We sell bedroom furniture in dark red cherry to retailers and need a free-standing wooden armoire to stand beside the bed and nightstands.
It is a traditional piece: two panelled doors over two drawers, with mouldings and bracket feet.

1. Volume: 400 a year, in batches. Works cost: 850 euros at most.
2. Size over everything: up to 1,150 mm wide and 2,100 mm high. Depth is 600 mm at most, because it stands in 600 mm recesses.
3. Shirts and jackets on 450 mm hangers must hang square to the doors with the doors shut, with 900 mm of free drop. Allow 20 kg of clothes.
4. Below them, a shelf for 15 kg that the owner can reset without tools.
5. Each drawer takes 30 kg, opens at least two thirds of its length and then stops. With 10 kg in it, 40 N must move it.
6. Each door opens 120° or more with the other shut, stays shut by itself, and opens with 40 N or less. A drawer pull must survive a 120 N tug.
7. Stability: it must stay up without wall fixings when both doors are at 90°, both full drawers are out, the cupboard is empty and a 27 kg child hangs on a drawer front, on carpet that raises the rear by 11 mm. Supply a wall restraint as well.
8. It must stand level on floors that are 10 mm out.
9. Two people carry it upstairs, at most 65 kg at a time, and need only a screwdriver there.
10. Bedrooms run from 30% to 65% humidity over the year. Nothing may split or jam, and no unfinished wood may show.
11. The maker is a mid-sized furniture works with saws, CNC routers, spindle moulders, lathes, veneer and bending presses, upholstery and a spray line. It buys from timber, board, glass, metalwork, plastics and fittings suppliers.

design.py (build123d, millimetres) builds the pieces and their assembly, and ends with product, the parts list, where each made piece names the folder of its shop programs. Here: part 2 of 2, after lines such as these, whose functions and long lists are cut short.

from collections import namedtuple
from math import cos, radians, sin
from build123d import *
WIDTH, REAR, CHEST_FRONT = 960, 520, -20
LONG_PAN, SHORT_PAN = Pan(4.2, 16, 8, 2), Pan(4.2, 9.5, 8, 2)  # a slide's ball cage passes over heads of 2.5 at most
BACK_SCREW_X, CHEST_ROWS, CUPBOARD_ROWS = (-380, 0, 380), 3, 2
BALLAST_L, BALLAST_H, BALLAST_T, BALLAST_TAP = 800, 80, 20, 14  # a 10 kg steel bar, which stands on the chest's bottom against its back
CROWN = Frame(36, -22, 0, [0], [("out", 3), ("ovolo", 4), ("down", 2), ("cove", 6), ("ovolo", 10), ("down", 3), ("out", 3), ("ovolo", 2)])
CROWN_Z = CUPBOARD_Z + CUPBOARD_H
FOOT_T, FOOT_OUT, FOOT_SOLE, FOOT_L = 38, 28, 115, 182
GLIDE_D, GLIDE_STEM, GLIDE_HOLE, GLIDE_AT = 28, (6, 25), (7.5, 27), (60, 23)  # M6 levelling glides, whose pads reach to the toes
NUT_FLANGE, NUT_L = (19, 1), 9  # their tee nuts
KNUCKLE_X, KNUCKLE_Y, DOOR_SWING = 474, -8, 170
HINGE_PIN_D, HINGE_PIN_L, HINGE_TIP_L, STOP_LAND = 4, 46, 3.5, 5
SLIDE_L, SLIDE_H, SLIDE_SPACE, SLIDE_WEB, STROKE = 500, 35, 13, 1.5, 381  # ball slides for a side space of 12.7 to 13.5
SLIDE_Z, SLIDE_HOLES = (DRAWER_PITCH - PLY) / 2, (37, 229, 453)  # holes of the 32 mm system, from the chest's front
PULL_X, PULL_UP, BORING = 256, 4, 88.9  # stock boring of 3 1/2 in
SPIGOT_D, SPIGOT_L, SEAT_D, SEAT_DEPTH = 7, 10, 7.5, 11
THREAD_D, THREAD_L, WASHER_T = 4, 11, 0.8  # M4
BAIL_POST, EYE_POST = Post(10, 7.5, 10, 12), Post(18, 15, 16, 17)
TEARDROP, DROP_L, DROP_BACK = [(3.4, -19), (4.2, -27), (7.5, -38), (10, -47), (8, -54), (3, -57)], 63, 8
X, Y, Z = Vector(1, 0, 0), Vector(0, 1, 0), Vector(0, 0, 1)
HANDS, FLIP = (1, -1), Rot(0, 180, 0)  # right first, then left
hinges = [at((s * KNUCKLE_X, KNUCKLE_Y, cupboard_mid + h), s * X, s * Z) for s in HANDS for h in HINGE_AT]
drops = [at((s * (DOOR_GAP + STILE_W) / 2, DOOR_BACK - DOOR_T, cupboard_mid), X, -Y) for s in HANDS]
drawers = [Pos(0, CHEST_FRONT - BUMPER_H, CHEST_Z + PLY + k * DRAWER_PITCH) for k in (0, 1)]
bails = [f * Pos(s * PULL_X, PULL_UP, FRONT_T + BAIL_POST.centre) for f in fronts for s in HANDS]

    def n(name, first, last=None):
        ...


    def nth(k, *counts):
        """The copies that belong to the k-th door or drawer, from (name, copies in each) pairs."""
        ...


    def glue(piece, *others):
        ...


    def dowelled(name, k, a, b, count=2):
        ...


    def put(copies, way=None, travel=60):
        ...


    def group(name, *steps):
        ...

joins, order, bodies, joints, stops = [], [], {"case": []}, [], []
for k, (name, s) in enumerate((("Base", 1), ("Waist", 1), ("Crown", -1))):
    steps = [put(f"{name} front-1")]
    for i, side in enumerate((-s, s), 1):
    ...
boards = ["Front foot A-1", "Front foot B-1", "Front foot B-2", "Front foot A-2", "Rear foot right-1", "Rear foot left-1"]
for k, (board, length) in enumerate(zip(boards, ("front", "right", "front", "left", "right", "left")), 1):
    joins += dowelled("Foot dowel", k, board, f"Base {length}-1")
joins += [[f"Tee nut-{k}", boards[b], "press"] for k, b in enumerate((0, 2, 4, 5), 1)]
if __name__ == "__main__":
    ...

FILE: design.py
    for k, s in enumerate(HANDS, 1):
        a, b, rear, brace = boards[2 * k - 2], boards[2 * k - 1], boards[3 + k], f"Foot brace-{k}"
        joins += dowelled("Corner dowel", k, a, b) + dowelled("Corner dowel", k + 2, rear, brace) + dowelled("Foot dowel", 12 + k, brace, "Base rear rail-1", 1)
        order += [group(f"front foot {k}", put(a), put(nth(k, ("Corner dowel", 2)), s * X + Y), put(b, s * X + Y), put(nth(k, ("Foot dowel", 4)), Z)),
                  group(f"rear foot {k}", put(rear), put(nth(k + 2, ("Corner dowel", 2)), -s * X), put(brace, -s * X),
                        put(nth(4 + k, ("Foot dowel", 2)) + n("Foot dowel", 12 + k), Z))]

    # Chest: the dust panel and the back stand in one side as the other closes on them, and the back squares the case while the glue is wet
    for k in (1, 2):
        joins += glue(f"Chest side-{k}", "Chest bottom-1", "Dust panel-1", "Chest top-1", "Chest back-1", f"Chest lipping-{k}")
    joins += glue("Chest bottom-1", "Panel lipping-1") + glue("Dust panel-1", "Drawer rail-1") + glue("Chest top-1", "Drawer rail-2")
    order += [
        group("dust panel", put("Dust panel-1"), put("Drawer rail-1", -Y)),
        group("chest top", put("Chest top-1"), put("Drawer rail-2", -Y), put("@waist", Z), put(n("Frame screw", 7, 12), -Z)),
        *[group(f"chest side {k}", put(f"Chest side-{k}"), put(f"Chest lipping-{k}", -Y)) for k in (1, 2)],
        put("@base"), *[put(f"@{end} foot {k}", -Z) for end in ("front", "rear") for k in (1, 2)], put("Base rear rail-1", Z),
        put("Chest bottom-1", Z), put(n("Frame screw", 1, 6) + n("Frame screw", 25, 26), Z), put("Panel lipping-1", -Y),
        put("@chest side 1", X), put("@dust panel", [-20 * X, 400 * Z]), put("Chest back-1", [-20 * X, 100 * Y]), put("@chest side 2", -X),
        put("@chest top", Z), put(n("Back screw", 1, 9), Y)]

    # Cupboard, glued up likewise
    for k, side in enumerate(("Right side-1", "Left side-1"), 1):
        joins += glue(side, "Cupboard floor-1", "Cupboard top-1", "Cupboard back-1", f"Cupboard lipping-{k}")
        joins += glue(("Cupboard floor-1", "Cupboard top-1")[k - 1], f"Panel lipping-{k + 1}") + [["Hanging rod-1", f"Rod socket-{k}", "rests"]]
        joins += [j for pin in nth(k, ("Shelf pin", 2)) for j in ([pin, side, "press"], ["Shelf-1", pin, "rests"])]
        order.append(group(f"side {k}", put(side), put(f"Cupboard lipping-{k}", -Y)))
    joins += glue("Shelf-1", "Shelf lipping-1")
    order += [
        group("top", put("Cupboard top-1"), put("Panel lipping-3", -Y), put("@crown", Z), put(n("Frame screw", 19, 24), -Z)),
        group("cupboard", put("Cupboard floor-1"), put("Panel lipping-2", -Y), put("@side 1", X), put("Cupboard back-1", [-20 * X, 100 * Y]),
              put("@side 2", -X), put("@top", Z), put(n("Back screw", 10, 15), Y)),
        group("shelf", put("Shelf-1"), put("Shelf lipping-1", -Y))]

    # Door frames: two glued corners close diagonally over the panel, which is lacquered beforehand and gets no glue
    frames = [[f"{name}-{k}" for name in ("Door rail A", "Hinge stile", "Door rail B", "Meeting stile")] for k in (1, 2)]
    for k, (s, frame) in enumerate(zip(HANDS, frames), 1):
        corners, pads = ([nth(4 * k - 3 + i, (name, 2)) for i in range(4)] for name in ("Door dowel", "Panel spacer"))
        for i in range(4):
            joins += dowelled("Door dowel", 4 * k - 3 + i, frame[i], frame[(i + 1) % 4]) + glue(frame[i], *pads[i])
        rise, close = s * (X + Z), s * (Z - X)
        order += [
            group(f"corner {k}", put(frame[2]), put(corners[2], -rise), put(frame[3], -rise), put(pads[2], -s * Z), put(pads[3], s * X)),
            group(f"door frame {k}", put(frame[0]), put(corners[0], rise), put(frame[1], rise), put(pads[0], s * Z), put(pads[1], -s * X),
                  put(f"Raised panel-{k}", close), put(corners[1] + corners[3], close), put(f"@corner {k}", close))]

    # Drawer boxes
    for k in (1, 2):
        ends, walls = nth(k, ("Box front", 1), ("Box back", 1)), nth(k, ("Box side", 2))
        joins += glue(f"Box bottom-{k}", *ends, *walls) + glue(walls[0], *ends) + glue(walls[1], *ends)
        order.append(group(f"box {k}", put(f"Box bottom-{k}"), put(ends[0], -Y), put(ends[1], Y), put(walls[0], X), put(walls[1], -X)))

    # The woodwork is now sanded, stained and lacquered; the fittings follow, through the open fronts.
    # Six screws hold the cupboard on the waist, so that it comes off for moving
    def inside(copies, way):
        return put(copies, [30 * way, -600 * Y])

    order += [put(n("Tee nut", 1, 4), -Z), put(n("Glide", 1, 4), -Z), put("@cupboard", Z), inside(n("Frame screw", 13, 18), 2 * Z),
              put("Ballast bar-1", [5 * Z, -600 * Y]), put(n("Ballast screw", 1, 3), Y)]

    for k, s in enumerate(HANDS, 1):
        order += [inside(copies, -s * X) for copies in ([f"Slide case member-{k}", f"Slide case member-{k + 2}"], nth(k, ("Case slide screw", 6)),
                                                        nth(k, ("Shelf pin", 2), ("Rod socket", 1)), nth(k, ("Socket screw", 2)))]
        order += [put(nth(k, ("Hinge case leaf", 3)), -Y), inside(nth(k, ("Case leaf screw", 6)), -s * X), put(nth(k, ("Hinge tip", 3)), [-10 * Z, -100 * Y]),
                  inside(nth(k, ("Catch", 2)), s * Z), inside(nth(k, ("Catch screw", 4)), s * Z)]
    joins += [["Anti-tip strap-1", bracket, "tie"] for bracket in n("Anti-tip bracket", 1, 2)] + [["Anti-tip bracket-2", "Cupboard top-1", "rests"]]
    order += [put("Hanging rod-1", [25 * Z, -400 * Y]), put("@shelf", [10 * Z, -600 * Y]),
              put(n("Anti-tip bracket", 1, 2), Z), put(n("Bracket screw", 1, 2), Z), {"put": ["Anti-tip strap-1"], "in_place": "threaded"}]

    # Doors: each is offered up to the case leaves, and hung by dropping in its pins
    for k, (s, door, frame) in enumerate(zip(HANDS, ("right door", "left door"), frames), 1):
        joins += glue(frame[0], f"Door bumper-{2 * k - 1}") + glue(frame[2], f"Door bumper-{2 * k}")
        order += [
            group(door, put(f"@door frame {k}"), put(f"Rosette-{k}", -Y), put(nth(k, ("Eye post", 1), ("Drop", 1)), -Y),
                  put(nth(k, ("Washer", 1), ("Strike", 2), ("Door bumper", 2), ("Hinge door leaf", 3)), Y),
                  put(nth(k, ("Drop pull screw", 1), ("Strike screw", 2), ("Door leaf screw", 6)), Y)),
            put(f"@{door}", -Y), put(nth(k, ("Hinge pin", 3)), [(HINGE_PIN_L + 1) * Z, 60 * s * X])]
        bodies[door] = frame + nth(k, ("Raised panel", 1), ("Panel spacer", 8), ("Door dowel", 8), ("Hinge door leaf", 3), ("Door leaf screw", 6), ("Strike", 2),
                                   ("Strike screw", 2), ("Door bumper", 2), ("Rosette", 1), ("Eye post", 1), ("Washer", 1), ("Drop pull screw", 1))
        bodies[f"drop {k}"] = n("Drop", k)
        # Two magnets hold each door shut, of which one is named; open, it stays where it is left on its upright pins
        joints += [{"name": door, "type": "hinge", "on": "case", "moves": door, "at": hinges[3 * k - 2].position, "axis": s * Z, "range": [0, DOOR_SWING],
                    "holds_by": [f"Strike-{2 * k - 1}", f"Catch-{2 * k - 1}"]},
                   {"name": f"drop {k}", "type": "hinge", "on": door, "moves": f"drop {k}", "at": drops[k - 1].position - EYE_POST.centre * Y, "axis": -X,
                    "range": [-DROP_BACK, 180 + DROP_BACK], "holds_by": "hand"}]
        stops += [{"joint": door, "at": 0, "between": [f"Door bumper-{2 * k - 1}", f"Panel lipping-{k + 1}"]},
                  {"joint": door, "at": DOOR_SWING, "between": [frame[1], f"Hinge case leaf-{3 * k - 1}"]}]

    # Drawers: each slide is parted at its lever, and its members meet again as the drawer goes in
    for k, drawer in enumerate(("lower drawer", "upper drawer"), 1):
        front, pulls = f"Drawer front-{k}", (2 * k - 1, 2 * k)
        joins += glue(front, *nth(k, ("Bumper", 2)))
        rosettes, rings = (n(name, 4 * k - 1, 4 * k + 2) for name in ("Rosette", "Washer"))
        order += [
            group(drawer, put(f"@box {k}"),
                  *[put(copies, s * X) for i, s in enumerate(HANDS, 2 * k - 1) for copies in (nth(i, ("Slide drawer member", 1), ("Slide lever", 1)), nth(i, ("Box slide screw", 3)))],
                  put(front, -Y), put(nth(k, ("Front screw", 4)), [40 * Y, 200 * Z]), put(nth(k, ("Bumper", 2)), [10 * Y, -60 * Z]), put(rosettes, -Y),
                  *[put(nth(b, ("Bail", 1), ("Bail post", 2)), -Y) for b in pulls], put(rings, [40 * Y, 200 * Z]), put(nth(k, ("Bail pull screw", 4)), [40 * Y, 200 * Z])),
            put(f"@{drawer}", -Y, 600)]
        bodies[drawer] = [front, *rosettes, *rings] + nth(k, ("Box front", 1), ("Box back", 1), ("Box side", 2), ("Box bottom", 1), ("Slide drawer member", 2),
                                                          ("Slide lever", 2), ("Box slide screw", 6), ("Bumper", 2), ("Front screw", 4), ("Bail post", 4), ("Bail pull screw", 4))
        bodies.update({f"bail {b}": n("Bail", b) for b in pulls})
        # The range is that of daily use; with both levers pressed the drawer comes right out
        joints.append({"name": drawer, "type": "slide", "on": "case", "moves": drawer, "at": drawers[k - 1].position + SLIDE_Z * Z, "axis": -Y, "range": [0, STROKE]})
        joints += [{"name": f"bail {b}", "type": "hinge", "on": drawer, "moves": f"bail {b}", "at": bails[b - 1].position, "axis": -X, "slack": True} for b in pulls]
        stops += [{"joint": drawer, "at": 0, "between": [f"Bumper-{2 * k}", ("Panel lipping-1", "Drawer rail-1")[k - 1]]},
                  {"joint": drawer, "at": STROKE, "between": [f"Slide lever-{2 * k}", f"Slide case member-{2 * k}"]}]

    def made(material, finish, *names):
        return {name: {"folder": name.lower().replace(" ", "_"), "material": material, "finish": finish} for name in names}

    def bought(what, *names, **more):
        return {name: {"bought": what, **more} for name in names}

    def thread(male, d, pitch, start, end):
        return [{"male": male, "d": d, "pitch": pitch, "from": [0, 0, start], "to": [0, 0, end]}]

    def slide_screw(name, pan):
        return bought(f"low-head drawer slide screw {pan.d} x {pan.length}", name, material="steel", finish="zinc steel", threads=thread(True, pan.d, -1.9, 0, -pan.length))

    STAIN = "#561b14 cherry"  # dark red stain under lacquer
    BAIL_PULL, DROP_PULL = f"swan-neck bail pull, {BORING} mm boring, M4 posts", "teardrop cabinet pull, M4 post"
    SLIDE = "ball-bearing drawer slide 500 mm, 381 travel, 45 kg a pair, with hold-in detent and release lever"
    brass, tapped = {"material": "brass", "finish": "brass"}, thread(False, THREAD_D, 0.7, -SPIGOT_L, THREAD_L - SPIGOT_L)
    product = {
        "name": "Armoire with two doors and two drawers",
        "yearly": 400,
        "pieces": {
            **made("plywood", STAIN, "Chest bottom", "Dust panel", "Chest top", "Chest side", "Chest back", "Cupboard floor", "Cupboard top",
                   "Right side", "Left side", "Cupboard back", "Shelf"),
            **made("cherry", STAIN, "Chest lipping", "Cupboard lipping", "Panel lipping", "Drawer rail", "Shelf lipping", "Base rear rail", "Foot brace",
                   *[f"{frame} {length}" for frame in ("Base", "Waist", "Crown") for length in ("front", "right", "left")],
                   "Front foot A", "Front foot B", "Rear foot right", "Rear foot left", "Door rail A", "Door rail B", "Hinge stile", "Meeting stile",
                   "Raised panel", "Drawer front"),
            **made("plywood", "maple", "Box front", "Box back", "Box side", "Box bottom"),
            **made("mild steel S235", "chrome", "Hanging rod"),
            **bought(BAIL_PULL, "Bail", **brass), **bought(BAIL_PULL, "Bail post", **brass, threads=tapped),
            **bought(DROP_PULL, "Drop", **brass), **bought(DROP_PULL, "Eye post", **brass, threads=tapped),
            **bought("round rosette for a cabinet pull, 28 mm", "Rosette", **brass),
            **bought("loose-pin wrap-around cabinet hinge, 50 mm, brass plated", "Hinge case leaf", "Hinge door leaf", "Hinge pin", "Hinge tip", material="steel", finish="brass"),
            **bought("magnetic cabinet catch, 15 N", "Catch", material="ABS", finish="brown plastic"),
            **bought("strike plate for a magnetic catch", "Strike", material="steel", finish="zinc steel"),
            **bought(SLIDE, "Slide case member", "Slide drawer member", material="steel", finish="zinc steel"),
            **bought(SLIDE, "Slide lever", material="spring steel", finish="blackened steel", flexible=True),
            **bought("bracket of a furniture anti-tip kit, with wall screws", "Anti-tip bracket", material="steel", finish="zinc steel"),
            **bought("webbing strap of a furniture anti-tip kit, 20 mm", "Anti-tip strap", material="fabric", finish="black fabric", flexible=True),
            **bought("open wardrobe rod socket, 25 mm", "Rod socket", material="zinc", finish="chrome"),
            **bought("levelling glide M6 x 25, 28 mm pad", "Glide", material="steel", finish="blackened steel", threads=thread(True, GLIDE_STEM[0], 1, 0, -GLIDE_STEM[1])),
            **bought(f"steel flat {BALLAST_H} x {BALLAST_T} x {BALLAST_L}, zinc plated, with three M4 holes tapped in one face", "Ballast bar",
                     material="steel", finish="zinc steel",
                     threads=[{"male": False, "d": THREAD_D, "pitch": 0.7, "from": [x, 0, BALLAST_T], "to": [x, 0, BALLAST_T - BALLAST_TAP]} for x in BACK_SCREW_X]),
            **bought("pronged tee nut M6", "Tee nut", material="steel", finish="zinc steel", threads=thread(False, GLIDE_STEM[0], 1, NUT_FLANGE[1], -NUT_L)),
            **bought("self-adhesive foam spacer for door panels", "Panel spacer", material="foam", finish="black foam"),
            **bought("fluted beech dowel 8 x 32", "Frame dowel", "Foot dowel", "Corner dowel", "Door dowel", material="beech", finish="beech"),
            **bought("spoon shelf support, 5 mm ribbed peg", "Shelf pin", material="steel", finish="nickel"),
            **bought("FOOT 10x2", "Bumper"), **bought("FOOT 10x3.5", "Door bumper"),
            **bought("ISO7089 M4", "Washer"),
            **bought("ISO7045 M4x20", "Drop pull screw", "Ballast screw"), **bought("ISO7045 M4x30", "Bail pull screw"),  # set with thread locker
            **bought("WOOD 4x40", "Frame screw"),
            **bought("WOOD 3.5x30", "Back screw"), **bought("WOOD 3.5x25", "Front screw"),
            **slide_screw("Case slide screw", LONG_PAN), **slide_screw("Box slide screw", SHORT_PAN),
            **bought("TAPPING 4.2x16", "Bracket screw"), **bought("TAPPING 2.9x16", "Catch screw"),
            **bought("WOOD 3x16", "Door leaf screw", "Case leaf screw", "Socket screw", "Strike screw"),
        },
        "bodies": bodies, "joins": joins, "joints": joints, "stops": stops, "order": order,
        "carries": [{"on": ["Hanging rod-1"], "newtons": 250}, {"on": ["Shelf-1"], "newtons": 200},
                    {"on": ["Box bottom-1"], "newtons": 340}, {"on": ["Box bottom-2"], "newtons": 340}],
        "spec": {"size": [WIDTH + 2 * FOOT_OUT, None, CROWN_Z + CROWN.thick],
                 "loads": [{"on": "Bail-3", "newtons": 150, "way": [0, -1, 0]}, {"on": "Drop-1", "newtons": 60, "way": [0, -1, 0]}]},
        "show": [{"move": {"drop 1": 60, "drop 2": 60}, "seconds": 0.4},
                 {"move": {"right door": 115, "left door": 115}, "seconds": 1.5},
                 {"move": {"drop 1": 0, "drop 2": 0, "bail 3": 75, "bail 4": 75}, "seconds": 0.4},
                 {"move": {"upper drawer": STROKE}, "seconds": 1},
                 {"move": {"upper drawer": 0, "bail 1": 75, "bail 2": 75}, "seconds": 0.8},
                 {"move": {"lower drawer": STROKE, "bail 3": 0, "bail 4": 0}, "seconds": 1},
                 {"move": {"lower drawer": 0, "right door": 0, "left door": 0, "bail 1": 0, "bail 2": 0}, "seconds": 1.4}],
    }
